Small electronics shops, packing firms and laboratory builders buy their automation from our catalogue and fit it themselves. Their benches are full: feeders, trays and a conveyor surround the work, and a robot on a pedestal takes the best place and cannot reach its own foot. They need a SCARA robot arm that hangs from the overhead frame of a guarded cell. It should place a part anywhere in the circle beneath it, including the centre.

Two people must be able to lift it into the frame. No cable or hose may hang in the space that the arm sweeps. If power fails, the load must stay where it is, and the operator must be able to free it by hand while the stop is pressed. Repairs are done on site with hand tools. Our existing cabinet supplies the drives and the safety stop.

| Need | Target or limit |
|---|---|
| Yearly volume | 500 |
| Reach | 550 mm, full circle |
| Payload | 5 kg |
| Vertical stroke | 150 mm, at 1 m/s or faster |
| Force on the tool | 200 N pressing down; 125 N sideways (payload at 2.5 g) |
| Repeatability | ±0.05 mm |
| Height above the mounting face | 220 mm at most |
| Depth below it, tool raised | 580 mm at most |
| Mounting footprint | 230 x 200 mm at most |
| Mass without cabinet | 24 kg at most |
| Supply | 220 V; 850 W of motors in all |
| Environment | indoors, IP20 |
| Tool end | 16 h7 shaft with a clamping flat |
| Services on the arm that carries the tool | 15-pin D-sub socket, two 4 mm air lines at 6 bar |
| Factory cost without cabinet | €4,500 at most |

The designer's answer:

**A circle without a hole**

The tool has to stand directly under the mount as easily as 550 mm away from it. Two arms leave a dead circle whose radius is the difference of their lengths: 325 and 225 mm would leave 100 mm. I make both 275 mm. The outer arm must then fold under the inner one, so they lie at different heights with a column between them.

The gap follows from the stroke. With 150 mm of travel, two nuts and a stop collar at each end, the tool shaft is 336.5 mm long. Lifted, it stands about 200 mm above the outer arm. The wrist motors can stand beside it under the same hood at no cost in height. The hood is 209 mm tall in a gap of 213 mm.

The price is leverage. With the shaft down, the tip is 530 mm below the middle of the inner arm, so 125 N sideways twists that arm with 66 N m. An open channel is soft in twist, so each arm is a closed box, 117 x 60 mm, with 6 mm walls and an 8 mm lid screwed to both sides. The inner lid has eighteen M5 screws. The outer has six, and a large window for the wrist drives, which makes it the softer of the two.

Solid arms are out: a bar of 380 x 117 x 60 mm weighs 7.2 kg, and two would use over half of the 24 kg.

**Swinging and holding 5 kg**

At full reach, 125 N asks 125 x 0.55 = 69 N m of the shoulder and 34 N m of the elbow. Planetary gears are cheaper, but 3 arc minutes of backlash is 0.48 mm at the tool. I take strain wave units, which also bring a hollow centre and a crossed roller bearing.

The shoulder's 400 W motor gives 1.27 x 80 x 0.68 = 69 N m, of which the unit takes 63 continuously; its peak is 137 N m. The elbow's 200 W motor gives 0.64 x 50 x 0.69 = 22 N m, with a peak of 56.

The bearings carry everything that hangs. At the shoulder the side load tips with 125 x 0.625 = 78 N m, the payload adds 27, and I put the arms' own weight at about 40. That is 145 N m against a rating of 258. The elbow sees about 90 against 187. Pressing with 200 N gives at most 110 N m.

A motor in line with each joint would save a belt, but it would block the hollow centre. Each motor therefore stands beside its joint and drives it 1:1 through a 15 mm belt. The shoulder's centres are only 80 mm apart, which keeps the flange to 205 x 180 mm. That motor already reaches 121 mm above the mounting face, so the 119 mm brackets for plugs and battery board stand beside it, not on top.

**Two motions on one shaft**

A separate screw beside a splined shaft needs a bridge between the two and more room. I use one 16 mm shaft that is both ball screw and ball spline, with a turning nut for each. The controller turns both nuts together when the tool rolls at constant height.

For lift, a 150 W motor drives 30 to 40 teeth on a 16 mm lead: 0.48 x 40/30 x 2π/0.016 x 0.8 = 201 N. At 1 m/s it turns at 5,000 rpm, and it is good for 6,000. Shaft and payload pull back with 0.10 N m at the motor, whose spring brake holds 0.48. The roll motor needs a brake too, because either nut left free lets the load wind the shaft down. A button under the outer arm releases both from a supply ahead of the stop circuit.

Roll needs about 10:1 from a 100 W motor. In one stage the large wheel would be some 180 mm across, in an arm 117 mm wide. Two stages, 18 to 90 and 18 to 38 teeth, give 10.56:1 and 3 N m. IP20 lets me leave the shaft without bellows.

**Twelve lines through the shoulder, nine through the elbow**

A loop of hose outside would break the rule on swept space. The harness goes down a fixed steel tube in each hollow reducer, 25 mm inside at the shoulder and 19 mm at the elbow, and twists between a tie above each joint and a clip or tie below it. Its cores lie loose in braided sleeves, so that they wind round the joint's axis.

The belts of both joints encircle the harness, so the lines part above each joint: inside the base, and on an arch over the elbow motor. To change a belt, the fitter takes off the covers, unplugs the lines and lifts out ring and tube. The plate over the belt then comes away, and the motor lifts out with the belt, which passes over the loose ends.

Both joints can turn more than once round, so one home switch could not tell the turns apart. The encoders are absolute, and a battery in the base keeps their turn counts.

**Making 500 a year**

The arms are sand-cast in A356 and milled where something seats. Die-casting tools would not pay at this volume, and milling from solid would turn most of each bar into chips. Sand casting asks for drafted walls, 3 mm fillets and risers over the thick bosses. Lids, deck and motor plates are laser-cut, then bored, milled and tapped where needed. Housing, neck, collar and column are turned 6061. The two hoods are ABS with leaning sides, so plain two-plate moulds make them. Motors, reducers, screw spline, belts, bearings and plugs are bought.

The robot is built from the flange down. The shoulder gear and its motor go on first, then the neck and the inner arm with its elbow gear, then the column. The outer arm is completed on the bench and bolted up from below with four M6. The harness is drawn through and tied before the inner arm's lid closes, and plugged on the arch before the motor hood goes on. Motor plates have slots for tensioning.

**Against the brief**

- Reach, full circle and stroke: met, 275 + 275 mm, 275 − 275 = 0, and 150 mm with 3 mm to spare at each end.
- Lift speed: met, 5,000 of 6,000 rpm at 1 m/s.
- Payload: met, with 145 of 258 N m on the shoulder's bearing even under the side load.
- 200 N press: met for short presses, at a peak of about 3 x 201 = 600 N. Held continuously it is to be tested, since 201 N rests on an assumed efficiency of 0.8.
- 125 N sideways: met for moments only. The reducers' bearings hold it, but its 69 and 34 N m are above the joints' continuous 63 and 22, and the spline nut's 125 x 0.23 = 29 N m is to be tested. The 2.5 g behind it is missed at full reach with 5 kg, because swinging the arms takes roughly another 80 N m and passes the shoulder's 137. The controller slows such moves. The full 2.5 g there needs stronger and dearer reducers, with peaks above 69 + 80 = 149 N m at the shoulder and, since the outer arm swings too, roughly 34 + 28 = 62 at the elbow, which has 56. The elbow's motor must be checked as well: with its drive's peak of 4.8 A for a rated 1.5 it gives 22 x 4.8/1.5 = 70 N m, less what its own rotor and pulleys take. Does the buyer want the stronger reducers, or will slower moves at full reach do?
- Repeatability: to be tested. With the shaft down, 125 N bends the hollow 16 mm shaft by about 125 x 210³/(3EI) = 0.75 mm, so the tool must settle before it places. The tool end fixes that diameter.
- Size: met, 200 of 220 mm above the mounting face, 518 of 580 below, 205 x 180 footprint in 230 x 200.
- Mass: met on an estimate of 19.5 kg against 24, to be weighed. For two people that is about 10 kg each; nothing locks the arms, so they must be strapped before the lift, which is still to be tried.
- Supply: met, 400 + 200 + 150 + 100 = 850 W at 220 V.
- IP20: met; the widest gap, over the elbow reducer's flange, is 8.5 mm.
- Tool end and services: met, a 16 h7 shaft with a 10 mm flat, a 15-pin D-sub socket and two 4 mm air unions rated for 10 bar against 6.
- Held load: met in height, by the two brakes; missed sideways, where the arms can coast. The drives of shoulder and elbow must short their motors' windings whenever power is cut, which brakes the swing. Whether the cabinet's drives do so, and how far an arm still travels, is to be checked.
- Hand release with the stop pressed: not met yet. The button needs a kit for the cabinet, which is to come in the robot's box but isn't in the model: a relay with its diodes, which feeds the brakes, and a 24 V battery unit of 1.2 Ah. Without the battery the button would be dead in a power failure, and the brakes would stay on; with it, someone pinned under the tool can be freed then too. The load sinks once the brakes let go, so a label at the button must say to hold the shaft first. Brakes, relay and lamp draw 0.7 A at most, so even half the charge lasts 0.6/0.7 = 0.86 hours. An arm has no brake and is pushed away by hand, against its reducer and the shorted motor; the force that takes is to be tested.
- No cable in the swept space: met for the robot's own lines, which all run inside as far as the sockets under the outer arm. The gripper's lines must still cross 280 mm from there to the shaft; a guide that keeps them up against the arm has to be designed.
- Repairs with hand tools: met for the elbow's belt, if the frame leaves about 65 mm free above the level of the mounting face, so that the motor hood can lift off. The shoulder's needs about 160 mm free above the base to lift the box off; without that, the robot must come down from its frame. The wrist's belts are to be tested.
- 500 a year: to be tested in production; the processes above suit that number.
- Cost: not costed; the parts list, with the kit, must be priced against the €4,500 before release. Sand-cast arms, laser-cut lids and 1:1 belts with standard motors serve it.

Three weak spots remain. The harness's life in twist is untested, and has to be proved over the ±225° of both joints before release. Shoulder and elbow have software limits only, with no mechanical stop. An arm that overran could tear the harness and bare its 220 V cores, so each joint needs a trailing stop, which allows more than one turn. Its room and its strength are still to be worked out: only 5.5 mm lie between the neck and the shoulder's housing, and 8.5 mm over the elbow reducer's flange, and it must take the blow of an arm at top speed. Neither has a brake, so the arms coast when torque is cut, and the cell must stay guarded.

**Arms that nothing holds yet**

The model that follows still shows both joints free to coast and overrun: it has neither the trailing stops nor the stronger reducers. The stops, the kit for the hand release, the guide for the gripper's lines, the harness's test, the pricing, and the check that the cabinet's drives short the motors, hold up its release. The reducers wait for the buyer's answer.

design.py (build123d, millimetres) builds the pieces and their assembly, and ends with product, the parts list, where each made piece names the folder of its shop programs. Its other words: bodies: what moves as one, the first standing still; joins: how the copies of a body hold; joints: a tree, each at 0 in the pose drawn; stops: copies that meet at the end of a range; couples: gears, screws, belts and cables; cables: drawn only; order: each copy with the way it comes from, and how far; show: about six seconds of the product at work; stands: false if it is held, hung or bolted down; mounted: what a wall, door or bench holds; carries: the load of its use; yearly: how many are made in a year; spec: the ratings, loads, sizes and flows of such a product; drives: what moves each axis; tools: tool points with their payload; unit: two parts of one bought reducer or screw. Part 1 of 4:

FILE: design.py
"""Ceiling-mounted orbital SCARA robot: two arms of 275 mm, 150 mm of lift, 5 kg."""

import functools
import math
from typing import NamedTuple

from build123d import *


# ---------------------------------------------------------------- skeleton
ARM = 275  # axis to axis, both arms
TIP_Z = 0  # shaft tip, lifted
OUTER_Z = 77  # underside of the outer arm
INNER_Z = 350  # underside of the inner arm
FLANGE_Z = 502  # underside of the mounting flange
STROKE, OVERTRAVEL = 150, 3
FIT, SPIGOT_FIT = 0.03, 0.1  # clearance of a pilot and of the column's spigot, off the shaft
PRESS, HUB_PRESS = 0.04, 0.05  # interference of a pressed seat, and of an aluminium wheel on steel
BEARING_FIT = 0.01  # N7 round a turning outer ring, g6 in a standing inner ring
TUBE_PRESS, BUSH_PRESS, TUBE_PLAY = 0.16, 0.1, 0.3  # acetal: interference on drawn tube and in a turned bore, and running clearance on drawn tube
LEAD = 0.5  # lead-in chamfer
EDGE_BREAK = 0.3  # chamfer on cut edges that a hand meets

# ---------------------------------------------------------------- base
FLANGE_X, FLANGE_W, FLANGE_T = (-58, 147), 180, 16  # it is bolted under a ceiling plate, whose opening is 168 x 127 for the box, with a notch for each foot
FLANGE_R = 3  # its upright corners
MOUNT_INSET = 10  # the holes in the corners take the transport frame
MOUNT_X, MOUNT_SINK = (10, 80), (14, 8.6)  # four M8 bolts from below, between the feet; their heads are sunk
DOWELS = [(138, 0), (-48, 50)]
BELT_WELL_R, BELT_WELL = 30, 4  # the way milled under the shoulder's belt and the elbow's, and its depth in the flange
GEAR_WELL = 12.5  # pocket for the shoulder reducer's body
BOX_X, BOX_L, BOX_W, BOX_H = 45, 166, 125, 172  # middle, length, width, height
BOX_T, BOX_R = 2, 4  # sheet, and the radius of all edges
BOX_RETURN = 6  # a wall's short leg, up to the weld
FOOT_X, FOOT_Y, FOOT_EDGE = 83, 71, 5  # the feet's screws, and the metal round them
FOOT_W, FOOT_RELIEF = 16, 2  # a foot at its bend, and the slits beside it
TOP_T, TOP_WINDOW_X, TOP_WINDOW_Y = 6, (-19, 110), (-38, 52)  # with both covers off, a hand passes the window
GLAND_Y, POWER_GLAND_X, SIGNAL_GLAND_X = -20, 90, 54
AIR_IN = [(22, GLAND_Y - 9), (22, GLAND_Y + 9)]
CONNECTOR_X, CONNECTOR_Y, CONNECTOR_T = (-30, 113), (-49, 11.5), 2
CONNECTOR_EARTH = (-2, GLAND_Y)  # the plate is zinc-plated and left unpainted, so that the glands and this lug bear on metal
CONNECTOR_SCREWS = [(x, GLAND_Y + y) for x, y in ((24, -23), (106, -23), (106, 23), (-24, 23))]
HATCH_X, HATCH_Y, HATCH_EDGE, HATCH_T = (-30, 120), 34, 56, 3  # ends, middle of its screws, outer edge, thickness
HATCH_LAP, HATCH_PLAY = 4, (0.4, 0.1)  # its rebated inner edge laps the connector plate, with play beside and over it, so that the two shut the window
HATCH_SCREWS = [(x, HATCH_Y + y) for x in (HATCH_X[0] + 6, HATCH_X[1] - 6) for y in (-15, 15)]
BASE_SOCKET, HOLDER_AT = (60, HATCH_Y), (12, HATCH_Y)  # the cell hangs under the hatch, and comes out with it
FLANGE_EARTH, TOP_EARTH, EARTH_SPOT = (62, 50), (65, -53.5), (11, 0.3)  # each lug lies on a spot face that is masked from the paint
HOUSING_D, HOUSING_H, HOUSING_RING, SKIRT_BORE = 117, 39.5, 17, 111
HOUSING_BAND_D, HOUSING_BAND_H = 116, 6  # the seam under the flange
ZERO_FLAT, ZERO_Z, ZERO_W, ZERO_H, ZERO_T = 57.8, FLANGE_Z - 46, 16, 26, 3  # the shoulder's zero plate
ZERO_SCREWS = (9.5, 17)  # above the plate's lower end
GAUGE_D, ZERO_NOTCH = 3, 2.5  # at zero, a gauge pin passes the top of the plate's notch into the neck
HOUSING_PIN, COLUMN_PIN = (4, 10, 180), (3, 8, 112.5)  # dowel pins that clock the zero marks: diameter, length, angle
NECK_D, NECK_H, NECK_BORE, NECK_WEB = 100, 66, 76, 14
NECK_HOLE, NECK_LIP_BORE, NECK_LIP = 44, 38, 2.5  # the cable tube's bush is pressed into the hole, down to the lip

# ---------------------------------------------------------------- arms
ARM_W, ARM_BOTTOM_W, ARM_H, ARM_CREASE = 117, 108.5, 60, 36
ARM_REAR, INNER_FRONT, OUTER_FRONT = -320, 60, 44
ARM_DRAFT = 1  # on the ends and the upper band, which are upright
ARM_WALL, ARM_FLOOR, ARM_RIB, CORE_DRAFT = 6, 6, 6, 2
CAST_R = 3  # cast fillets
CAST_STOCK = 2
LID_T, LID_SKIN, LID_RIM, LID_EDGE, LID_R, LID_GAP = 8, 3, 15, 3, 7, 0.2
LID_SCREW_Y = 47  # flush M5 screws in both walls close each arm to a box, which bears the twist of the hanging tool
INNER_LID_X, OUTER_LID_X = (-69, -104, -138, -190, -222, -254, -307), (-135, -205, -240)
BULKHEAD_X, BULKHEAD_Y = (-69, -138), 18  # the inner arm's cross walls, and their screws on each side of the harness
INNER_SEAM = -60  # the inner lid ends clear of the shoulder housing, so that it lifts straight off
GUARD_X, GUARD_W, GUARD_H = (-171, -165), 40, 34  # a rib between the elbow's belt and the harness
FENCE_X, FENCE_Y, FENCE_T = -119, 31, 4  # ribs between the roll belts and the leads that rise to the wrist motors
SEAT = ARM_H - LID_T  # level of the lid's ledge and of the tall bosses
PILOT = 2  # depth of a locating recess
INNER_EDGE_SCREWS, OUTER_EDGE_SCREWS = (-ARM - 10, -ARM + 10, 14, 34), (-ARM - 10, -ARM + 10, -10, 10)
NECK_BOLT_R, NECK_BOLT_ANGLES = 44, (45, 90, 135, 225, 270, 315)
COLUMN_BOLT_R, COLUMN_BOLT_ANGLES = 31, (60, 120, 240, 300)
ARM_DOWEL, NUT_DOWEL, DOWEL_L = (9, 6.6), (8, 4.5), 8  # dowel sleeves round screws: one clocks each arm, two locate the screw nut's plate
BOLT_BOSS_R, SCREW_BOSS_R, PAD_R, SPOT_D = 8, 6, 7, 18
GEAR_PAD, SPACER_PAD, POST_PAD, SPLINE_PAD, CLIP_PAD = 12, 17, 22, 9, 22  # heights of the floor's pads
STUD_AT, STUD_D, STUD_H, STUD_THREAD = (47, 20), 12, 9.5, 6
PLUG_D, ARM_PLUG_Z, ARM_PLUG_Y, COLLAR_PLUG_Z = 10, 5.5, -53, 20  # the elbow's slotted zero screws
PLUG_SLOTS = (-45, 90)  # their slots, from upright
INNER_CLIP_X, INNER_CLIP, OUTER_CLIP_X, OUTER_CLIP = -104, 20, -236, 12  # harness clips and their bores
LANE_CLIP_X, LANE_Y, LANE_CLIP = -151, 35.5, 9  # on the outer arm's floor, on each side of the idler
INNER_EARTH, OUTER_EARTH = (-92, -24), (-228, -30)
AIR_OUT = [(-298, -11), (-298, 11)]
PANEL_X, PANEL_W, PANEL_T = (-315, -240), 56, 3
PANEL_WINDOW_X, PANEL_WINDOW_W = (-306, -250), 36
PANEL_SCREWS = [(-310, 0), (-245, 0), (-ARM, -23), (-ARM, 23)]
ARM_SOCKET, BUTTON_AT, LAMP_AT = (-280, 0), (-261, -8), (-261, 10)
TIE_POST_AT, TIE_POST_AF, TIE_POST_L, TIE_POST_LOOP = (-291, 0), 5.5, 50, 11  # the panel's lines are tied to a post on it, so that the elbow's twist ends there

# ---------------------------------------------------------------- elbow and column
COLLAR_D, COLLAR_H, COLLAR_STEP_BORE, COLLAR_STEP = 95, 31, 72, 18
COLUMN_D, COLUMN_FLANGE_T, COLUMN_SPIGOT, COLUMN_SCREW_R = 75, 6.5, 7, 43
COLUMN_SCREW_ANGLE = 7.5  # the first of the twelve
COLUMN_BORE, COLUMN_FOOT_BORE, COLUMN_BORE_DEPTH = 66, 50, 118
O_RING_BORE, O_RING_CORD, O_RING_GROOVE_W, O_RING_GROOVE = 68, 1.5, 2.1, 1.15
O_RING_GROOVE_R = (O_RING_BORE + O_RING_CORD - O_RING_GROOVE_W) / 2

# ---------------------------------------------------------------- hoods: (rear, front, half width, rear radius, front radius)
HOOD_WALL, HOOD_FOOT, GROOVE_R, GROOVE_DRAFT = 2.5, 3, 5, 1
TALL_H, TALL_BOTTOM, TALL_TOP, TALL_EDGE = 209, (-129, 42, 49, 14.5, 36), (-119, 21, 33, 14.5, 30), 4.5
TALL_ROOF = [(-140, 121), (-32, 168), (-20.5, TALL_H)]  # the roof line, from the rear
TALL_GROOVES = [(0, 44, 90), (0, -44, -90)]  # x, y, the way it opens
TALL_LUG = (-135, 16)  # two screws in a lug at the rear
CAP_H, CAP_BOTTOM, CAP_TOP, CAP_EDGE = 88.5, (-39, 138.5, 50, 25, 49), (-33, 120, 40, 22, 39), 4.5
CAP_BEVEL_X = 17  # where the 45 degree bevel meets the top
GATE_W, GATE_LAND = 14, (18, 0.5)  # the hoods are gated on the rear of the rim, the motor hood on an upright land so wide and so proud
CAP_GROOVES = [(-2, 49.5, 90), (-2, -49.5, -90), (110.5, 42.5, 65), (110.5, -42.5, -65)]  # they run out at two thirds of the height

# ---------------------------------------------------------------- tool shaft
SHAFT_D, SHAFT_BORE, SHAFT_L = 16, 11, 336.5  # at the upper stop, its end is a buffer's whole thickness under the hood
FLAT_FROM, FLAT_L, FLAT_DEPTH, FLAT_ANGLE = 10, 10, 1, -60
STOP_D, STOP_H, STOP_Z, STOP_SLIT, STOP_SCREW_X, STOP_ANGLE = 31, 9.5, 30, 1.5, 11, -165  # stop collars; z above the tip
CIRCLIP_T, CIRCLIP_GROOVE, CIRCLIP_SLOT = 1, 15.2, 1.1  # DIN 471, behind each collar
BUFFER_D, BUFFER_BORE, BUFFER_T = STOP_D, 16.5, 4
COVER_STEPS = [(72, 5), (55, 14), (40, 21), (40, 30.5)]  # nut cover: diameter, depth under the arm
COVER_SCREW_R, COVER_FLOOR_T = 32, 8


class Frame(NamedTuple):
    """The standard face of a servo motor."""

    side: float
    flange: float
    pilot: float
    pilot_h: float
    bolt_r: float
    screw: int
    screw_angles: tuple
    shaft: float
    shaft_l: float
    socket_y: float


class Belt(NamedTuple):
    """A GT belt on two pulleys."""

    pitch: float
    width: float
    teeth: int
    first: int
    second: int

    def radius(self, teeth):
        return teeth * self.pitch / (2 * math.pi)

    @property
    def centres(self):
        r1, r2, c = self.radius(self.first), self.radius(self.second), self.teeth * self.pitch / 2
        for _ in range(30):
            a = math.asin((r1 - r2) / c)
            c = (self.teeth * self.pitch - r1 * (math.pi + 2 * a) - r2 * (math.pi - 2 * a)) / (2 * math.cos(a))
        return c


class Tooth(NamedTuple):
    """The GT form: a round root, two flanks whose centres lie beyond the middle, and rounded tips."""

    land: float  # from the pitch line to the pulley's rim
    depth: float
    root_r: float
    flank_r: float
    flank_offset: float
    tip_r: float
    back: float  # from the pitch line to the belt's back


FRAME_60 = Frame(60, 7, 50, 3, 35, 5, (45, 135, 225, 315), 14, 30, 11)  # standard 60 mm servo face
FRAME_40 = Frame(40, 5, 30, 2.5, 23, 4, (135, 315), 8, 25, 6.5)  # standard 40 mm servo face
SHOULDER_MOTOR_L, ELBOW_MOTOR_L, LIFT_MOTOR_L, ROLL_MOTOR_L = 69, 51, 62, 52  # without encoder
ENCODER_L, ENCODER_INSET, BRAKE_L, SOCKET_H, PLUG_OUT = 22, 1, 30, 4, 9
SHOULDER_BELT, ELBOW_BELT = Belt(5, 15, 64, 32, 32), Belt(5, 15, 60, 32, 32)  # reducer, motor
LIFT_BELT = Belt(3, 9, 72, 40, 30)  # screw nut, motor
ROLL_BELT, IDLER_BELT = Belt(5, 15, 98, 38, 18), Belt(3, 9, 109, 90, 18)  # spline nut, idler; idler, motor. The wrist motors tighten toward each other, and stand further apart than both can slide
GT = {3: Tooth(0.381, 1.14, 0.85, 1.52, 0.61, 0.25, 0.88), 5: Tooth(0.572, 1.93, 1.44, 2.54, 1.03, 0.51, 1.38)}  # the standard 3GT and 5GT forms, by pitch
PULLEY_FLANGE, PULLEY_PLAY = 1.2, 1.5
SPACER_D, SPACER_H = 10, 25
BIG_PLATE_T, BIG_EAR, BIG_EAR_R, SLOT_TRAVEL = 5, (36, 35), 8.5, 4  # plate of a 60 mm motor
SMALL_PLATE_T, SMALL_EAR_Y, SMALL_EAR_R = 4, 38, 6  # plate of a 40 mm motor
BIG_BELT_DROP, SMALL_BELT_DROP = 17.5, 7  # belt's middle under the motor plate
INPUT_PULLEY_H, INPUT_RECESS, INPUT_SPIGOT = 19, 3, 45.5  # a reducer's pulley, its seat on the wave generator, and its spigot for the flange
INPUT_FLANGE_D, INPUT_FLANGE_T = 56, 1.75  # it carries the belt's lower edge, level with the motor pulley's flange
GEAR_SCREW_SINK = (8, 4.4)  # the elbow reducer's screws lie under that belt
DECK_T, DECK_X, DECK_W, DECK_POSTS = 3, (-34, 124), 117, [(0, -51), (0, 51)]  # the deck shuts the shoulder's belt off from the cables
DECK_HOLE, GROMMET_BORE, GROMMET_D, GROMMET_LIP = 8, 4, 11, 1.5  # the flange's earth wire passes the deck in a grommet
POST_D, POST_SPIGOT, POST_SPIGOT_H, DECK_POST_H = 12, 8, 2.5, 31  # posts with a spigot at each end locate the deck and the partition
BRACKET_T, BRACKET_W, BRACKET_H, BRACKET_FOOT, BRACKET_CORNER = 2, 46, 119, 25, 16  # one bracket carries the board, a second the couplings and the earth block
BRACKET_X, BRACKET_Y, BRACKET_SCREWS = (-33, 38), 35, [(20, 0), (20, -16)]
COUPLING_L, COUPLING_W, COUPLING_H, COUPLING_OUT = 25, 13, 8.3, 11
COUPLINGS = {"Shoulder": (-8.5, 81), "Elbow": (8.5, 95), "Lift": (-8.5, 95), "Roll": (8.5, 109), "User": (-8.5, 109)}  # where the lines part in the base: y and z on the bracket
ARCH_X, ARCH_H, ARCH_W, ARCH_TOP_W, ARCH_OPENING = -214, 82, 88, 73, (63, 62)  # the elbow bracket, an arch over the elbow motor
ARCH_FOOT, ARCH_SCREWS = 18, [(11, -39), (11, 39)]
ARCH_ROW_Z, ARCH_PITCH, ARCH_UNION_Y = 72, 11.5, 29.5  # there the outer arm's lines part again: four couplings on edge, between two air unions
ARCH_COUPLINGS = {line: (k - 1.5) * ARCH_PITCH for k, line in enumerate(("Lift", "Signal", "User", "Roll"))}
BLOCK_Z, BLOCK_WAYS, BLOCK_PITCH, BLOCK_W, BLOCK_H, BLOCK_LUG = 45, 6, 6, 10, 12, 3  # earth block
PARTITION_POSTS, PARTITION_R = [(-15, -38), (-15, 38)], 26
BOARD_W, BOARD_H, BOARD_T, BOARD_Z, BOARD_SPACER, BOARD_INSET = 46, 78, 1.6, 70, 5, 4  # z on the bracket
BOARD_SOCKETS = {"trunk": (0, 26), "shoulder": (-12, 13), "elbow": (12, 13), "lift": (-12, 1), "roll": (12, 1), "panel": (0, -11), "cell": (0, -32)}
HOLDER_L, HOLDER_W, HOLDER_H, HOLDER_FLOOR, CELL_D, CELL_L = 57, 17.5, 12.5, 2.5, 14.5, 50.5
HOLDER_SCREWS, HOLDER_LUG_W, HOLDER_LUG_T = [(-15, 13), (15, -13)], 8, 3  # in lugs beside the cell
SHOULDER_TUBE, ELBOW_TUBE = (28, 1.5, 100, 35), (20, 0.5, 93, 10)  # cable tubes: outside, wall, length, and the sleeve of the ring above
RING_T, RING_CUT, RING_WALL, RING_SCREW_OUT = 5, 7, 3, 7  # locating rings
BUSH_SEAT, BUSH_LIP = 6, 4  # the bush in which a tube's lower end runs
TIE_W, TIE_T, SHOULDER_BUNDLE, ELBOW_BUNDLE = 3.6, 1.2, 19.2, 16  # ties, and the harness under them

# Size 25 hollow strain wave unit; z from its seat
G25_FLANGE, G25_FLANGE_T, G25_SCREW_R, G25_BODY, G25_TOP, G25_BOTTOM = 110, 10, 51, 90, 27.5, -18
G25_OUT, G25_OUT_Z, G25_OUT_R, G25_IN, G25_IN_Z, G25_IN_R, G25_BORE, G25_RATIO = 76, -21, 28.5, 42, 33.5, 17.75, 29, 80
# Size 20 hollow strain wave unit; z from the arm's underside
G20_BODY, G20_GAP, G20_FLANGE, G20_FLANGE_T, G20_SCREW_R = 70, 8.5, 92, 16, 42
G20_PILOT, G20_BOLT_R, G20_OUT, G20_OUT_H, G20_IN, G20_IN_Z, G20_IN_R, G20_BORE, G20_RATIO = 48, 30, 64, 12, 34, 17.5, 13.75, 21, 50
# Ball screw spline 16 x 16: both nuts turn in flanged bearing rings
SCREW_LEAD, NUT_RING, NUT_FLANGE, NUT_FLANGE_T, NUT_SCREW_R = 16, 48, 64, 6, 28
SPLINE_NUT_D, SPLINE_NUT_Z, SPLINE_NUT_R = 36, (-26, 13), 13.5  # z from its ring's seat
SCREW_NUT_D, SCREW_NUT_Z, SCREW_NUT_R = 30, (-11.5, 28.5), 12
TRACK_R, TRACK_AT, TRACK_ANGLES = 1.5, 8.6, (10, 130, 250)  # the spline's ball tracks
NUT_PLATE_T, NUT_PLATE_R, NUT_EAR_R, NUT_EARS = 10, 33, 5, [(-20, -39), (-20, 39), (23, -35), (23, 35)]  # the first two ears carry the dowel sleeves
SPLINE_PULLEY_H, SPLINE_PULLEY_WEB, SCREW_PULLEY_H = 17, 5, 11
IDLER_PLATE_T, IDLER_SLOT_Y, IDLER_PULLEY_H, IDLER_HUB, IDLER_FLANGE_D, IDLER_FLANGE_T = 6, 22, 13.5, 23, 33, 2
IDLER_FLANGE_BEVEL, IDLER_RELIEF = 0.6, 1.5  # a land under the idler pulley is the roll belt's upper flange; the key holes and teeth stand back from it
AXLE_FOOT, AXLE_COLLAR, AXLE_SHOULDER = 12, 18, 11
BEARING_BORE, BEARING_RACE, BEARING_D, BEARING_W = 8, 11.5, 19, 6  # 698
POWER_CORES = [(5.5, 6.2, 0), (4.5, 6.2, 145), (4.5, 6.2, 75), (4.5, 6.2, 215), (2.5, 6.2, 290)]  # four motors and earth: diameter, radius, angle
POWER_GLAND, SIGNAL_GLAND = (25, 29, 26, POWER_CORES), (20, 24, 22, [(8, 0, 0)])  # M25 and M20: thread, across flats, height, cables
UNION_THREAD, UNION_HEX, UNION_HEAD, UNION_BARREL, AIR_D = 10, 12, 8.5, 16, 4
DSUB_CUT, DSUB_SCREW, DSUB_DEPTH = (19.5, 11.5), 12.5, 12  # 15-pin D-sub, shell E
JACK_AF, JACK_H, JACK_THREAD = 4.75, 4.8, 2.84  # its jack posts, 4-40 UNC inside
BUTTON_D, BUTTON_L, LAMP_D, LAMP_L = 12, 18, 8, 18

# ---------------------------------------------------------------- levels and places that follow from the sizes
BASE_Z = FLANGE_Z + FLANGE_T
TOP_Z = BASE_Z + BOX_H
G25_Z = FLANGE_Z - HOUSING_RING
NECK_Z = INNER_Z + SEAT - PILOT
COLLAR_Z = INNER_Z - G20_GAP - G20_FLANGE_T - COLLAR_H
COLUMN_Z = OUTER_Z + SEAT - PILOT
COLUMN_H = COLLAR_Z - COLUMN_Z
SHOULDER_PLATE_Z, ELBOW_PLATE_Z, WRIST_PLATE_Z = BASE_Z + SPACER_H, INNER_Z + SPACER_PAD + SPACER_H, OUTER_Z + SEAT
DECK_Z, PARTITION_POST_H = BASE_Z + DECK_POST_H, ELBOW_PLATE_Z - INNER_Z - POST_PAD
SHOULDER_MOTOR_X, ELBOW_MOTOR_X = SHOULDER_BELT.centres, ELBOW_BELT.centres - ARM
LIFT_MOTOR_X, IDLER_X = -LIFT_BELT.centres, -ROLL_BELT.centres
ROLL_MOTOR_X = IDLER_X + IDLER_BELT.centres
SPLINE_Z, SCREW_Z = OUTER_Z + SPLINE_PAD, WRIST_PLATE_Z + NUT_PLATE_T
SPLINE_PULLEY_Z = SPLINE_Z + SPLINE_NUT_Z[1] - PILOT
SCREW_PULLEY_Z = SCREW_Z + SCREW_NUT_Z[0] - SCREW_PULLEY_H
PINION_Z = SPLINE_PULLEY_Z - IDLER_FLANGE_T
PINION_H = IDLER_FLANGE_T + SPLINE_PULLEY_H + IDLER_PULLEY_H
AXLE_RISE = PINION_Z - SPLINE_Z - IDLER_PLATE_T
TOP_BUFFER_Z = SCREW_Z + SCREW_NUT_Z[1] + STROKE + OVERTRAVEL
TOP_STOP_Z = TOP_BUFFER_Z + BUFFER_T + STOP_H

UP, DOWN = (0, 0, 1), (0, 0, -1)
ON_FACE = (Align.CENTER, Align.CENTER, Align.MIN)
PITCH = {3: 0.5, 4: 0.7, 5: 0.8, 6: 1}
CLEAR = {3: 3.4, 4: 4.5, 5: 5.5, 6: 6.6, 8: 9}
SINK_M3, SINK_M5 = 6.8, 11.3  # countersinks for ISO 10642
POINT = math.tan(math.radians(20))  # height of a 140 degree drill point, for each mm of radius


# ================================================================ features
class Holes(NamedTuple):
    """Like holes: their mouths, the way in, and the size. A tapped hole's d and depth are its thread's."""

    at: list
    way: tuple
    d: float
    depth: float
    kind: str = "plain"  # plain, tapped or reamed
    blind: bool = False
    counterbore: tuple = None
    countersink: float = 0

    @property
    def core(self):
        if self.kind == "tapped":
            return round(self.d - PITCH[self.d], 1)
        return self.d - 0.2 if self.kind == "reamed" and self.blind else self.d

    @property
    def drilled(self):
        if not self.blind:
            return self.depth
        return self.depth + (2.2 * PITCH[self.d] if self.kind == "tapped" else 1.2)

    def seats(self, lift=0):
        """Where a screw's head bears, lift in front of each mouth."""
        sunk = self.counterbore[1] if self.counterbore else 0
        return [Location(Plane(Vector(p) + Vector(self.way) * (sunk - lift), z_dir=-Vector(self.way))) for p in self.at]

    def threads(self):
        return [{"male": False, "d": self.d, "pitch": PITCH[self.d], "from": list(p), "to": list(Vector(p) + Vector(self.way) * self.depth)} for p in self.at]


def polar(r, angles, x=0):
    return [(x + r * math.cos(math.radians(a)), r * math.sin(math.radians(a))) for a in angles]


def ring(r, count, start=0, x=0):
    return polar(r, [start + 360 * k / count for k in range(count)], x)


def level(points, z):
    return [(x, y, z) for x, y in points]


def both_sides(xs, y):
    return [(x, side * y) for x in xs for side in (-1, 1)]


def moved(points, x):
    return [(px + x, py) for px, py in points]


def chamfered(corners):
    """An outline of (r, z) corners; a third number chamfers that corner."""
    out = []
    for k, (r, z, *cut) in enumerate(corners):
        here = Vector(r, z)
        ends = [here + (Vector(*corners[(k + step) % len(corners)][:2]) - here).normalized() * cut[0] for step in (-1, 1)] if cut else [here]
        out += [(p.X, p.Y) for p in ends]
    return out


def half_section(corners):
    """The face that is revolved about z."""
    return Face(Wire.make_polygon([(r, 0, z) for r, z in chamfered(corners)]))


def drill(*patterns):
    """Cuts patterns of holes into the part that is being built."""
    tools = []
    for h in patterns:
        r, core = h.d / 2, h.core / 2
        mouth = [(0, 0.2), (r, 0.2)]
        if h.counterbore:
            mouth = [(0, 2), (h.counterbore[0] / 2, 2), (h.counterbore[0] / 2, -h.counterbore[1]), (r, -h.counterbore[1])]
        elif h.countersink:
            mouth = [(0, 0.3), (h.countersink / 2 + 0.3, 0.3), (r, r - h.countersink / 2)]
        floor = [(core, -h.depth), (core, -h.drilled), (0, -h.drilled - core * POINT)] if h.blind else [(0, -h.depth)]
        tool = Solid.revolve(half_section(mouth + [(r, -h.depth)] + floor), 360, Axis.Z)
        tools += [tool.moved(Location(Plane(p, z_dir=-Vector(h.way)))) for p in h.at]
    if tools:
        add(tools, mode=Mode.SUBTRACT)


def break_edges(builder):
    """Chamfers all round the lowest and the highest face of the part that is being built."""
    faces = builder.faces().sort_by(Axis.Z)
    chamfer(faces[0].edges() + faces[-1].edges(), EDGE_BREAK)


def turned(section, *holes):
    with BuildPart() as piece:
        revolve(half_section(section), Axis.Z)
        drill(*holes)
    return piece.part


def sharp_corners(builder):
    """The vertices at which the sketch that is being built turns."""
    found, edges = [], builder.edges()
    for vertex in builder.vertices():
        ways = [e.tangent_at(end) for e in edges for end in (0, 1) if (e.position_at(end) - Vector(vertex)).length < 1e-4]
        if len(ways) == 2 and abs(ways[0].dot(ways[1])) < 0.9995:
            found.append(vertex)
    return found


def slab(x_range, width, radius, y=0):
    """A rounded rectangle from one x to another."""
    with BuildSketch() as outline:
        with Locations((sum(x_range) / 2, y)):
            RectangleRounded(x_range[1] - x_range[0], width, radius)
    return outline.sketch


def lifted(sketch, z):
    return sketch.moved(Location((0, 0, z)))


def disc(r, x=0, y=0):
    with BuildSketch() as face:
        with Locations((x, y)):
            Circle(r)
    return face.sketch


def dowel_seats(points, z, way, d, depth=DOWEL_L / 2, pressed=False):
    """Bored seats round screw holes, for a sleeve or a post's spigot."""
    return Holes(level(points, z), way, d, depth + (0 if pressed else 0.3))


def pin_hole(pin, r, z, way, pressed=False):
    d, length, angle = pin
    return Holes(level(polar(r, [angle]), z), way, d, length / 2 + (0 if pressed else 1), "reamed", True)


def tip_radius(pitch, teeth):
    return teeth * pitch / (2 * math.pi) - GT[pitch].land


def tooth_gap(pitch, teeth):
    """The five arcs of one groove, from tip radius to tip radius, in their order round the wheel. It follows the tooth that stands on +x."""
    form, tip = GT[pitch], tip_radius(pitch, teeth)
    rise = form.root_r - form.depth + math.sqrt((form.flank_r - form.root_r) ** 2 - form.flank_offset**2)
    with BuildSketch() as groove:
        for side, mode in ((-1, Mode.ADD), (1, Mode.INTERSECT)):
            with Locations(Location((rise, side * form.flank_offset), 90 * side)):
                Circle(form.flank_r, mode=mode)
        fillet(groove.vertices().sort_by(Axis.X)[0], form.root_r)
    with BuildSketch() as wheel:
        Circle(tip)
        with PolarLocations(tip, 1, 180):
            add(groove.sketch, mode=Mode.SUBTRACT)
        fillet(sharp_corners(wheel), form.tip_r)
    return [arc.rotate(Axis.Z, 180 + 180 / teeth) for arc in wheel.edges().sort_by(Axis.Y, reverse=True) if arc.radius < tip / 2]


def grooves(pitch, teeth, z, turn=0):
    """All that lies round a pulley's teeth, out to just over their tips."""
    arcs, tip = tooth_gap(pitch, teeth), tip_radius(pitch, teeth)
    corner = arcs[0].vertices().sort_by(Axis.Y)[0]
    land = Edge.make_three_point_arc((corner.X, -corner.Y), (tip, 0), (corner.X, corner.Y))
    rim = Wire([arc.rotate(Axis.Z, turn + 360 * k / teeth) for k in range(teeth) for arc in (land, *arcs)])
    with BuildSketch(Plane.XY.offset(z)) as gaps:
        add(Face(Wire.make_circle(tip + 0.1), [rim]))
    return gaps.sketch


def o_ring_groove(z):
    inside, outside = O_RING_GROOVE_R, O_RING_GROOVE_R + O_RING_GROOVE_W
    return half_section([(inside, z), (inside, z - O_RING_GROOVE), (outside, z - O_RING_GROOVE), (outside, z)])


# ================================================================ base
BIG_EARS = [(sx * BIG_EAR[0], sy * BIG_EAR[1]) for sx in (-1, 1) for sy in (-1, 1)]
G25_SCREWS = ring(G25_SCREW_R, 12, 15)
FOOT_SCREWS = [(BOX_X + k * FOOT_X, side * FOOT_Y) for side in (-1, 1) for k in (-1, 0, 1)]

FLANGE_MOUNT_HOLES = Holes(level(both_sides((FLANGE_X[0] + MOUNT_INSET, *MOUNT_X, FLANGE_X[1] - MOUNT_INSET), FLANGE_W / 2 - MOUNT_INSET), 0), UP, CLEAR[8], FLANGE_T, counterbore=MOUNT_SINK)
FLANGE_DOWEL_HOLES = Holes(level(DOWELS, 0), UP, 6, FLANGE_T, "reamed")  # for ISO 8734 dowels, 6 m6
FLANGE_GEAR_HOLES = Holes(level(G25_SCREWS, 0), UP, 4, 9.1, "tapped", True)
FLANGE_PIN_HOLE = pin_hole(HOUSING_PIN, G25_SCREW_R, 0, UP)
FLANGE_SPACER_HOLES = Holes(level(moved(BIG_EARS, SHOULDER_MOTOR_X), FLANGE_T), DOWN, 5, 11.3, "tapped", True)
FLANGE_POST_HOLES, FLANGE_POST_SEATS = Holes(level(DECK_POSTS, FLANGE_T), DOWN, 5, 12.3, "tapped", True), dowel_seats(DECK_POSTS, FLANGE_T, DOWN, POST_SPIGOT, POST_SPIGOT_H)
FLANGE_FOOT_HOLES = Holes(level(FOOT_SCREWS, FLANGE_T), DOWN, 4, 9.5, "tapped", True)
FLANGE_EARTH_HOLE = Holes(level([FLANGE_EARTH], FLANGE_T), DOWN, 4, 9.5, "tapped", True, counterbore=EARTH_SPOT)


def belt_well(joint_x, motor_x):
    """Long enough for the motor at the far end of its slots."""
    with BuildSketch() as well:
        SlotCenterPoint(((joint_x + motor_x + SLOT_TRAVEL / 2) / 2, 0), (joint_x, 0), 2 * BELT_WELL_R)
    return well.sketch


def flange_outline():
    return slab(FLANGE_X, FLANGE_W, FLANGE_R)


def make_mounting_flange():
    with BuildPart() as flange:
        extrude(flange_outline(), FLANGE_T)
        break_edges(flange)
        revolve(half_section([(0, 0), (G25_BODY / 2 + LEAD, 0), (G25_BODY / 2, LEAD), (G25_BODY / 2, GEAR_WELL), (0, GEAR_WELL)]), Axis.Z, mode=Mode.SUBTRACT)
        extrude(lifted(belt_well(0, SHOULDER_MOTOR_X), FLANGE_T), -BELT_WELL, mode=Mode.SUBTRACT)
        drill(FLANGE_MOUNT_HOLES, FLANGE_DOWEL_HOLES, FLANGE_GEAR_HOLES, FLANGE_PIN_HOLE, FLANGE_SPACER_HOLES, FLANGE_POST_HOLES, FLANGE_FOOT_HOLES, FLANGE_EARTH_HOLE)
        drill(FLANGE_POST_SEATS)
    return flange.part


WALL_H = BOX_H - BOX_R
WALL_SEAM = BOX_W / 2 - BOX_R - BOX_RETURN
FOOT_END = BOX_L / 2 - BOX_R - FOOT_RELIEF  # where the outer feet's bends end
FOOT_ROOTS = [k * (FOOT_END - FOOT_W / 2) for k in (-1, 0, 1)]
FOOT_SLITS = [x + side * (FOOT_W + FOOT_RELIEF) / 2 for x in FOOT_ROOTS for side in (-1, 1)]
FOOT_START = BOX_T - BOX_R - BOX_W / 2
WALL_FOOT_HOLES = Holes([(k * FOOT_X, -FOOT_Y, BOX_T) for k in (-1, 0, 1)], DOWN, CLEAR[4], BOX_T)


def wall_feet():
    """The flats of the three feet, from where their bends end."""
    with BuildSketch() as feet:
        for root, (x, y, _) in zip(FOOT_ROOTS, WALL_FOOT_HOLES.at):
            add(slab((min(root - FOOT_W / 2, x - FOOT_EDGE), max(root + FOOT_W / 2, x + FOOT_EDGE)), 2 * FOOT_EDGE, 4, y))
            with Locations((root, FOOT_START)):
                Rectangle(FOOT_W, FOOT_START - y, align=(Align.CENTER, Align.MAX))
    return feet.sketch


def make_base_wall():
    """Half of the box: a long side with its feet, an end, and a short leg of the other end."""
    inside_r, face = BOX_R - BOX_T, -BOX_W / 2
    with BuildPart() as wall:
        with BuildSketch():
            RectangleRounded(BOX_L, BOX_W, BOX_R)
            RectangleRounded(BOX_L - 2 * BOX_T, BOX_W - 2 * BOX_T, inside_r, mode=Mode.SUBTRACT)
            Polygon((-BOX_L, -WALL_SEAM), (0, -WALL_SEAM), (0, WALL_SEAM), (BOX_L, WALL_SEAM), (BOX_L, BOX_W), (-BOX_L, BOX_W), align=None, mode=Mode.SUBTRACT)
        extrude(amount=WALL_H)
        with Locations(*[(x, face, 0) for x in FOOT_ROOTS]):  # room for the feet's bends, and their reliefs
            Box(FOOT_W + FOOT_RELIEF, 4 * BOX_T, BOX_R, align=ON_FACE, mode=Mode.SUBTRACT)
        with Locations(*[(x, face, 0) for x in FOOT_SLITS]):
            Box(FOOT_RELIEF, 4 * BOX_T, BOX_R + FOOT_RELIEF, align=ON_FACE, mode=Mode.SUBTRACT)
        for x in FOOT_ROOTS:
            with BuildSketch(Plane.YZ.offset(x)):
                with Locations((face - inside_r, BOX_R)):
                    Circle(BOX_R)
                    Circle(inside_r, mode=Mode.SUBTRACT)
                    Rectangle(BOX_R, BOX_R, align=(Align.MIN, Align.MAX), mode=Mode.INTERSECT)
            extrude(amount=FOOT_W / 2, both=True)
        extrude(wall_feet(), BOX_T)
        drill(WALL_FOOT_HOLES)
    return wall.part


TOP_PLATE_HOLES = Holes(level(moved(CONNECTOR_SCREWS, -BOX_X), 0), DOWN, 4, TOP_T, "tapped")
TOP_HATCH_HOLES = Holes(level(moved(HATCH_SCREWS, -BOX_X), 0), DOWN, 3, TOP_T, "tapped")
TOP_EARTH_HOLE = Holes(level(moved([TOP_EARTH], -BOX_X), -TOP_T), UP, 4, TOP_T, "tapped", counterbore=EARTH_SPOT)


def top_window():
    x, y, _ = TOP_PLATE_HOLES.at[2]
    with BuildSketch() as window:
        add(slab([end - BOX_X for end in TOP_WINDOW_X], TOP_WINDOW_Y[1] - TOP_WINDOW_Y[0], 7, sum(TOP_WINDOW_Y) / 2))
        with Locations((x, y)):  # a lobe for one of the connector plate's screws
            SlotCenterPoint((TOP_T, 0), (0, 0), 2 * TOP_T, mode=Mode.SUBTRACT)
        fillet(sharp_corners(window), 2)
    return window.sketch


def top_spigot():
    return slab((BOX_T + 0.4 - BOX_L / 2, BOX_L / 2 - BOX_T - 0.4), BOX_W - 2 * BOX_T - 0.8, BOX_R)


def top_outline():
    return slab((-BOX_L / 2, BOX_L / 2), BOX_W, BOX_R)


def make_base_top():
    with BuildPart() as top:
        extrude(top_outline(), -BOX_R)
        fillet(top.faces().sort_by(Axis.Z)[-1].edges(), BOX_R - 0.05)
        extrude(lifted(top_spigot(), -BOX_R), BOX_R - TOP_T)
        extrude(top_window(), -TOP_T, mode=Mode.SUBTRACT)
        drill(TOP_PLATE_HOLES, TOP_HATCH_HOLES, TOP_EARTH_HOLE)
    return top.part


CONNECTOR_EARTH_HOLE = Holes(level([CONNECTOR_EARTH], 0), UP, 4, CONNECTOR_T, "tapped")


def connector_blank():
    with BuildSketch() as blank:
        add(slab(CONNECTOR_X, CONNECTOR_Y[1] - CONNECTOR_Y[0], 3, sum(CONNECTOR_Y) / 2))
        for x, gland in ((POWER_GLAND_X, POWER_GLAND), (SIGNAL_GLAND_X, SIGNAL_GLAND)):
            with Locations((x, GLAND_Y)):
                Circle(gland[0] / 2 + 0.15, mode=Mode.SUBTRACT)
        with Locations(*AIR_IN):
            Circle(UNION_THREAD / 2 + 0.15, mode=Mode.SUBTRACT)
        with Locations(*CONNECTOR_SCREWS):
            Circle(CLEAR[4] / 2, mode=Mode.SUBTRACT)
    return blank.sketch


def make_connector_plate():
    with BuildPart() as plate:
        extrude(connector_blank(), CONNECTOR_T)
        drill(CONNECTOR_EARTH_HOLE)
    return plate.part


HATCH_HOLES = Holes(level(HATCH_SCREWS, HATCH_T), DOWN, CLEAR[3], HATCH_T, countersink=SINK_M3)
HATCH_SOCKET_HOLES = Holes([(BASE_SOCKET[0] + side * DSUB_SCREW, BASE_SOCKET[1], HATCH_T) for side in (-1, 1)], DOWN, 3, HATCH_T, "tapped")
HATCH_HOLDER_HOLES = Holes([(HOLDER_AT[0] + x, HOLDER_AT[1] - y, HATCH_T) for x, y in HOLDER_SCREWS], DOWN, 3, HATCH_T, "tapped")
HATCH_LIP_Y, REBATE_Y, REBATE_DEPTH = CONNECTOR_Y[1] - HATCH_LAP, CONNECTOR_Y[1] + HATCH_PLAY[0], CONNECTOR_T + HATCH_PLAY[1]


def hatch_blank():
    with BuildSketch() as blank:
        add(slab(HATCH_X, HATCH_EDGE - HATCH_LIP_Y, 4, (HATCH_EDGE + HATCH_LIP_Y) / 2))
        with Locations(BASE_SOCKET):
            RectangleRounded(*DSUB_CUT, 2, mode=Mode.SUBTRACT)
    return blank.sketch


def make_battery_hatch():
    with BuildPart() as hatch:
        extrude(hatch_blank(), HATCH_T)
        with Locations((BOX_X, REBATE_Y, 0)):
            Box(BOX_L, 2 * HATCH_LAP, REBATE_DEPTH, align=(Align.CENTER, Align.MAX, Align.MIN), mode=Mode.SUBTRACT)
        drill(HATCH_HOLES, HATCH_SOCKET_HOLES, HATCH_HOLDER_HOLES)
    return hatch.part


HOUSING_SECTION = [(G25_BODY / 2, 0, LEAD), (HOUSING_BAND_D / 2, 0, LEAD), (HOUSING_BAND_D / 2, -HOUSING_BAND_H), (HOUSING_D / 2, -HOUSING_BAND_H), (HOUSING_D / 2, -HOUSING_H, LEAD),
                   (SKIRT_BORE / 2, -HOUSING_H, LEAD), (SKIRT_BORE / 2, -HOUSING_RING), (G25_BODY / 2, -HOUSING_RING, 1)]
HOUSING_HOLES = Holes(level(G25_SCREWS, 0), DOWN, CLEAR[4], HOUSING_RING)
HOUSING_ZERO_HOLES = Holes([(ZERO_FLAT, 0, ZERO_Z + z - FLANGE_Z) for z in ZERO_SCREWS], (-1, 0, 0), 3, 3, "tapped")
HOUSING_PIN_HOLE = pin_hole(HOUSING_PIN, G25_SCREW_R, 0, DOWN, pressed=True)
ZERO_FLAT_TOP = ZERO_Z + ZERO_H - FLANGE_Z


def make_shoulder_housing():
    with BuildPart() as housing:
        revolve(half_section(HOUSING_SECTION), Axis.Z)
        with Locations((ZERO_FLAT, 0, ZERO_FLAT_TOP)):  # flat for the zero plate
            Box(2, 2 * ZERO_W, HOUSING_H, align=(Align.MIN, Align.CENTER, Align.MAX), mode=Mode.SUBTRACT)
        drill(HOUSING_HOLES, HOUSING_PIN_HOLE, HOUSING_ZERO_HOLES)
    return housing.part


ZERO_HOLES = Holes([(0, y, ZERO_T) for y in ZERO_SCREWS], DOWN, CLEAR[3], ZERO_T, countersink=SINK_M3)


def zero_blank():
    with BuildSketch() as blank:
        Polygon((-5, 0), (5, 0), (ZERO_W / 2, 14), (ZERO_W / 2, ZERO_H), (-ZERO_W / 2, ZERO_H), (-ZERO_W / 2, 14), align=None)
        fillet(blank.vertices(), 1.5)
        SlotCenterToCenter(2 * ZERO_NOTCH, GAUGE_D, rotation=90, mode=Mode.SUBTRACT)  # notch for the gauge pin
    return blank.sketch


def make_zero_plate():
    with BuildPart() as plate:
        extrude(zero_blank(), ZERO_T)
        drill(ZERO_HOLES)
    return plate.part


def ring_screws(tube):
    return polar(tube[0] / 2 + RING_SCREW_OUT, (90, 270))


def ring_pilot(tube):
    return tube[0] + 2 * RING_WALL


def post_section(height):
    spigot, bore = (POST_SPIGOT - FIT) / 2, CLEAR[5] / 2
    return [(bore, -POST_SPIGOT_H), (spigot, -POST_SPIGOT_H, 0.3), (spigot, 0), (POST_D / 2, 0, 0.3), (POST_D / 2, height, 0.3), (spigot, height), (spigot, height + POST_SPIGOT_H, 0.3), (bore, height + POST_SPIGOT_H)]


def make_deck_post():
    return turned(post_section(DECK_POST_H))


def tube_plate_holes(tube, posts):
    """For the ring's screws and for the posts; they are made in one set-up with the ring's seat."""
    return Holes(level(ring_screws(tube), DECK_T), DOWN, 3, DECK_T, "tapped"), Holes(level(posts, DECK_T), DOWN, POST_SPIGOT, DECK_T, "reamed")


DECK_RING_HOLES, DECK_POST_HOLES = tube_plate_holes(SHOULDER_TUBE, DECK_POSTS)
DECK_BRACKET_HOLES = Holes([(back - side * x, side * (BRACKET_Y - y), DECK_T) for back, side in zip(BRACKET_X, (-1, 1)) for x, y in BRACKET_SCREWS], DOWN, 4, DECK_T, "tapped")
DECK_WIRE_AT = (FLANGE_EARTH[0] + 28, FLANGE_EARTH[1])


def key_notches(motor_x, width):
    """Round the four screws that hold a belt's tension; each opens toward the motor."""
    with BuildSketch() as notches:
        for x, y in moved(BIG_EARS, motor_x):
            SlotCenterPoint((x + 4 * (x < motor_x), y - math.copysign(4, y)), (x, y), width)
    return notches.sketch


def deck_blank():
    with BuildSketch() as blank:
        add(slab(DECK_X, DECK_W, 4))
        add(slab((SHOULDER_MOTOR_X - FRAME_60.side / 2 - 3, DECK_X[1] + 10), FRAME_60.side + 3, 2), mode=Mode.SUBTRACT)  # the motor stands in this slot, and its plate lies under the edges
        add(key_notches(SHOULDER_MOTOR_X, 11), mode=Mode.SUBTRACT)
        fillet(sharp_corners(blank), 1)
        with Locations(FLANGE_EARTH, DECK_WIRE_AT):  # for a key to the flange's earth screw, and for its wire
            Circle(DECK_HOLE / 2, mode=Mode.SUBTRACT)
    return blank.sketch


def make_deck():
    """Lies over the shoulder's belt, holds the cable tube, and carries the two brackets and the slack of the leads."""
    return seat_plate(deck_blank(), ring_pilot(SHOULDER_TUBE), DECK_T, DECK_RING_HOLES, DECK_POST_HOLES, DECK_BRACKET_HOLES)


BOARD_HOLES = [(sx * (BOARD_W / 2 - BOARD_INSET), sy * (BOARD_H / 2 - BOARD_INSET)) for sx in (-1, 1) for sy in (-1, 1)]
BLOCK_L = BLOCK_WAYS * BLOCK_PITCH + 2
BLOCK_SCREWS = (-BLOCK_L / 2 - 4, BLOCK_L / 2 + 4)
BRACKET_FOOT_HOLES = Holes(level(BRACKET_SCREWS, BRACKET_T), DOWN, CLEAR[4], BRACKET_T)
BRACKET_BOARD_HOLES = Holes([(BRACKET_T, y, BOARD_Z + z) for y, z in BOARD_HOLES], (-1, 0, 0), 3, BRACKET_T, "tapped")
BRACKET_BLOCK_HOLES = Holes([(BRACKET_T, 0, BLOCK_Z + z) for z in BLOCK_SCREWS], (-1, 0, 0), 3, BRACKET_T, "tapped")
COUPLING_CUT = (COUPLING_W + 0.4, COUPLING_H + 0.4)


def bracket_foot():
    """The flat of the foot, from where its bend ends. One corner is cut back, clear of the shoulder ring."""
    root, half = 2 * BRACKET_T, BRACKET_W / 2
    with BuildSketch() as foot:
        Polygon((root, -half), (BRACKET_FOOT, -half), (BRACKET_FOOT, half - BRACKET_CORNER), (BRACKET_FOOT - BRACKET_CORNER, half), (root, half), align=None)
        fillet(foot.vertices().filter_by_position(Axis.X, root + 1, BRACKET_FOOT), 3)
        with Locations(*BRACKET_SCREWS):
            Circle(BRACKET_FOOT_HOLES.d / 2, mode=Mode.SUBTRACT)
    return foot.sketch

def make_base_bracket():
    """An angle with its back on x = 0."""
    root = 2 * BRACKET_T
    with BuildPart() as bracket:
        with BuildSketch(Plane.XZ) as side:
            Polygon((root + 1, 0), (root + 1, BRACKET_T), (BRACKET_T, BRACKET_T), (BRACKET_T, BRACKET_H), (0, BRACKET_H), (0, 0), align=None)
            fillet(side.vertices().sort_by_distance((BRACKET_T, BRACKET_T))[0], BRACKET_T)
            fillet(side.vertices().sort_by_distance((0, 0))[0], root)
        extrude(amount=BRACKET_W / 2, both=True)
        extrude(bracket_foot(), BRACKET_T)
        with BuildSketch(Plane.YZ):
            with Locations(*COUPLINGS.values()):
                RectangleRounded(*COUPLING_CUT, 0.4)
        extrude(amount=BRACKET_T, mode=Mode.SUBTRACT)
        drill(BRACKET_BOARD_HOLES, BRACKET_BLOCK_HOLES)
    return bracket.part


def make_battery_board():
    with BuildPart() as board:
        with BuildSketch():
            Rectangle(BOARD_W, BOARD_H)
            with Locations(*BOARD_HOLES):
                Circle(1.6, mode=Mode.SUBTRACT)
        extrude(amount=BOARD_T)
    return board.part


# ================================================================ what the shoulder and the elbow share
def motor_holes(frame, thickness):
    return Holes(level(polar(frame.bolt_r, frame.screw_angles), thickness), DOWN, frame.screw, thickness, "tapped")


def big_plate_blank():
    with BuildSketch() as blank:
        Rectangle(FRAME_60.side + 4, FRAME_60.side + 2)
        for ear in BIG_EARS[:2]:
            SlotCenterPoint((0, 0), ear, 2 * BIG_EAR_R)
        fillet(sharp_corners(blank), 6)
        with Locations(*BIG_EARS):
            SlotCenterToCenter(SLOT_TRAVEL, CLEAR[5], mode=Mode.SUBTRACT)
    return blank.sketch


SMALL_EARS = [(0, -SMALL_EAR_Y), (0, SMALL_EAR_Y)]


def small_plate_blank():
    with BuildSketch() as blank:
        Rectangle(FRAME_40.side, FRAME_40.side + 4)
        RectangleRounded(2 * SMALL_EAR_R + SLOT_TRAVEL, 2 * (SMALL_EAR_Y + SMALL_EAR_R), SMALL_EAR_R)
        fillet(sharp_corners(blank), 2)
        with Locations(*SMALL_EARS):
            SlotCenterToCenter(SLOT_TRAVEL, CLEAR[4], mode=Mode.SUBTRACT)
    return blank.sketch


def seat_bore(d, thickness):
    """A through bore whose upper mouth is chamfered."""
    return half_section([(0, 0), (d / 2, 0), (d / 2, thickness - LEAD), (d / 2 + LEAD, thickness), (0, thickness)])


def seat_plate(blank, seat, thickness, *holes):
    with BuildPart() as plate:
        extrude(blank, thickness)
        revolve(seat_bore(seat, thickness), Axis.Z, mode=Mode.SUBTRACT)
        drill(*holes)
    return plate.part


def make_big_motor_plate():
    return seat_plate(big_plate_blank(), FRAME_60.pilot, BIG_PLATE_T, motor_holes(FRAME_60, BIG_PLATE_T))


def make_small_motor_plate():
    return seat_plate(small_plate_blank(), FRAME_40.pilot, SMALL_PLATE_T, motor_holes(FRAME_40, SMALL_PLATE_T))


def input_pulley_section(belt, pilot, bore):
    tip = tip_radius(belt.pitch, belt.first)
    spigot = (INPUT_SPIGOT - FIT) / 2
    return [(bore / 2, INPUT_RECESS), (pilot / 2, INPUT_RECESS), (pilot / 2, 0, LEAD), (spigot, 0, 0.3), (spigot, INPUT_FLANGE_T), (tip, INPUT_FLANGE_T), (tip, INPUT_PULLEY_H), (bore / 2, INPUT_PULLEY_H, LEAD)]


def input_pulley_holes(screw_r):
    return Holes(level(ring(screw_r, 6), INPUT_PULLEY_H), DOWN, CLEAR[3], INPUT_PULLEY_H - INPUT_RECESS)


def pulley(section, belt, teeth, height, holes):
    with BuildPart() as wheel:
        revolve(half_section(section), Axis.Z)
        extrude(grooves(belt.pitch, teeth, 0), height, mode=Mode.SUBTRACT)
        drill(holes)
    return wheel.part


SHOULDER_PULLEY = (input_pulley_section(SHOULDER_BELT, G25_IN, G25_BORE), SHOULDER_BELT, SHOULDER_BELT.first, INPUT_PULLEY_H, input_pulley_holes(G25_IN_R))
ELBOW_PULLEY = (input_pulley_section(ELBOW_BELT, G20_IN, G20_BORE), ELBOW_BELT, ELBOW_BELT.first, INPUT_PULLEY_H, input_pulley_holes(G20_IN_R))


def make_shoulder_pulley():
    return pulley(*SHOULDER_PULLEY)


def make_elbow_pulley():
    return pulley(*ELBOW_PULLEY)


PULLEY_FLANGE_SECTION = [(INPUT_SPIGOT / 2, 0), (INPUT_FLANGE_D / 2, 0), (INPUT_FLANGE_D / 2, INPUT_FLANGE_T - LEAD), (tip_radius(ELBOW_BELT.pitch, ELBOW_BELT.first), INPUT_FLANGE_T), (INPUT_SPIGOT / 2, INPUT_FLANGE_T, 0.3)]


def make_pulley_flange():
    """A piece of its own, because the teeth are milled from both faces. Its face falls away outward, and leads the belt on."""
    return turned(PULLEY_FLANGE_SECTION)


def cable_tube(tube):
    with BuildPart() as liner:
        with BuildSketch():
            Circle(tube[0] / 2)
            Circle(tube[0] / 2 - tube[1], mode=Mode.SUBTRACT)
        extrude(amount=-tube[2])
    return liner.part


def make_shoulder_tube():
    return cable_tube(SHOULDER_TUBE)


def make_elbow_tube():
    return cable_tube(ELBOW_TUBE)


RING_SPIGOT = 4


def ring_section(tube):
    """The tube is pressed in from below, up to the flange's top; the harness is tied to the sleeve above it."""
    seat, bore, pilot = (tube[0] - TUBE_PRESS) / 2, tube[0] / 2 - tube[1], (ring_pilot(tube) - SPIGOT_FIT) / 2
    flange, top = tube[0] / 2 + RING_SCREW_OUT + 4, RING_T + tube[3]
    return [(seat, RING_T), (seat, -RING_SPIGOT, LEAD), (pilot, -RING_SPIGOT, LEAD), (pilot, 0), (flange, 0, 0.3), (flange, RING_T, 0.3), (bore + RING_WALL + 0.5, RING_T), (bore + RING_WALL + 0.5, top, LEAD), (bore, top, 1), (bore, RING_T)]


def ring_holes(tube):
    return Holes(level(ring_screws(tube), RING_T), DOWN, CLEAR[3], RING_T)


def locating_ring(tube):
    with BuildPart() as guide:
        revolve(half_section(ring_section(tube)), Axis.Z)
        with Locations((0, 0, RING_T + tube[3] - RING_CUT)):  # half of the sleeve's end is cut away, so that the tie bears on the cables
            Box(tube[0], 2 * tube[0], RING_CUT, align=(Align.MIN, Align.CENTER, Align.MIN), mode=Mode.SUBTRACT)
        drill(ring_holes(tube))
    return guide.part


def make_shoulder_ring():
    return locating_ring(SHOULDER_TUBE)


def make_elbow_ring():
    return locating_ring(ELBOW_TUBE)


def bush_section(tube, seat):
    """Pressed into the part that turns, it centres the tube's lower end in the reducer, and its lip keeps the harness off the steel's edge. The tube only runs in it, and lifts out with its ring."""
    rim, run, bore, top = (seat + BUSH_PRESS) / 2, (tube[0] + TUBE_PLAY) / 2, tube[0] / 2 - tube[1], BUSH_LIP + BUSH_SEAT
    return [(run, BUSH_LIP), (run, top, 1), (rim, top, LEAD), (rim, 0, LEAD), (bore, 0, 1.5), (bore, BUSH_LIP)]


def make_shoulder_bush():
    return turned(bush_section(SHOULDER_TUBE, NECK_HOLE))


def make_elbow_bush():
    return turned(bush_section(ELBOW_TUBE, COLLAR_STEP_BORE))


# ================================================================ arms
def arm_outside(front, stock=0):
    """The outer shape; stock lengthens it up and down, for the pattern."""
    lean, flank = math.tan(math.radians(ARM_DRAFT)), (ARM_W - ARM_BOTTOM_W) / 2 / ARM_CREASE
    band = [(z, ARM_W / 2 + lean * (z - ARM_CREASE)) for z in (ARM_CREASE, ARM_H + stock)]
    rows = [(-stock, ARM_BOTTOM_W / 2 - flank * stock), *band]
    ends = [(z, lean * (z - ARM_H / 2)) for z in (-stock, ARM_H + stock)]
    with BuildPart() as outside:
        with BuildSketch(Plane.YZ):
            Polygon(*[(y, z) for z, y in rows], *[(-y, z) for z, y in rows[::-1]], align=None)
        extrude(amount=2 * ARM, both=True)
        with BuildSketch(Plane.XZ):
            Polygon(*[(front + out, z) for z, out in ends], *[(ARM_REAR - out, z) for z, out in ends[::-1]], align=None)
        extrude(amount=ARM_W, both=True, mode=Mode.INTERSECT)
    return outside.part


def arm_mouth(front, wall, radius):
    return slab((ARM_REAR + wall, front - wall), ARM_W - 2 * wall, radius)


def pad(outline, height):
    """A drafted pad, rounded into a piece of floor."""
    foot, box = ARM_FLOOR - 0.1, outline.bounding_box()
    with BuildPart() as raised:
        extrude(lifted(slab((box.min.X - 5, box.max.X + 5), box.size.Y + 10, 1, box.center().Y), foot), -1)
        extrude(lifted(outline, foot), height - foot, taper=CORE_DRAFT)
        fillet([e for e in raised.edges(Select.LAST) if abs(e.center().Z - foot) < 1e-4], CAST_R - 0.5)
    return raised.part


def arm_room(front, bosses, pads, fences=()):
    """The cast hollow. A boss (x, y, radius, web) stands as high as the ledge and is tied to the nearer side, and so high is a fence (an outline); a pad (outline, height) rises from the floor. All carry stock."""
    with BuildSketch(Plane.XY.offset(SEAT + CAST_STOCK)) as plan:
        add(arm_mouth(front, ARM_WALL, LID_R))
        for x, y, r, web in bosses:
            with Locations((x, y)):
                Circle(r, mode=Mode.SUBTRACT)
                Rectangle(web, ARM_W, align=(Align.CENTER, Align.MIN if y > 0 else Align.MAX), mode=Mode.SUBTRACT)
            if min(front - x, x - ARM_REAR) - ARM_WALL < 2.7 * r:  # so near an end, it fills the corner
                with Locations((x, y - math.copysign(r, y))):
                    Rectangle(ARM_W, ARM_W, align=(Align.MIN if x > 0 else Align.MAX, Align.MIN if y > 0 else Align.MAX), mode=Mode.SUBTRACT)
        for fence in fences:
            add(fence, mode=Mode.SUBTRACT)
        fillet(sharp_corners(plan), CAST_R + 2)
    with BuildPart() as room:
        extrude(plan.sketch, ARM_FLOOR - SEAT - CAST_STOCK, taper=CORE_DRAFT)
        fillet(room.faces().sort_by(Axis.Z)[0].edges(), CAST_R)
        for outline, height in pads:
            add(pad(outline, height + CAST_STOCK), mode=Mode.SUBTRACT)
    return room.part


def spot_face(spots):
    """Machines the pads of the part that is being built to height; a spot is (x, y, diameter, height)."""
    for size in sorted({d for _, _, d, _ in spots}):
        with Locations(*[(x, y, height) for x, y, d, height in spots if d == size]):
            Cylinder(size / 2, 7 * CAST_STOCK, align=ON_FACE, mode=Mode.SUBTRACT)


def edge_holes(xs):
    y = ARM_W / 2 + math.tan(math.radians(ARM_DRAFT)) * (ARM_H - LID_T / 2 - ARM_CREASE)
    return [Holes([(x, side * y, ARM_H - LID_T / 2) for x in xs], (0, -side, 0), CLEAR[3], LID_EDGE + 1, countersink=SINK_M3) for side in (-1, 1)]


def bolt_holes(points):
    return Holes(level(points, 0), UP, CLEAR[6], SEAT, counterbore=(11, 7))


def lid_holes(points):
    return Holes(level(points, SEAT), DOWN, 5, 10, "tapped", True)


def screw_bosses(points):
    return [(x, y, SCREW_BOSS_R, 2 * SCREW_BOSS_R) for x, y in points]
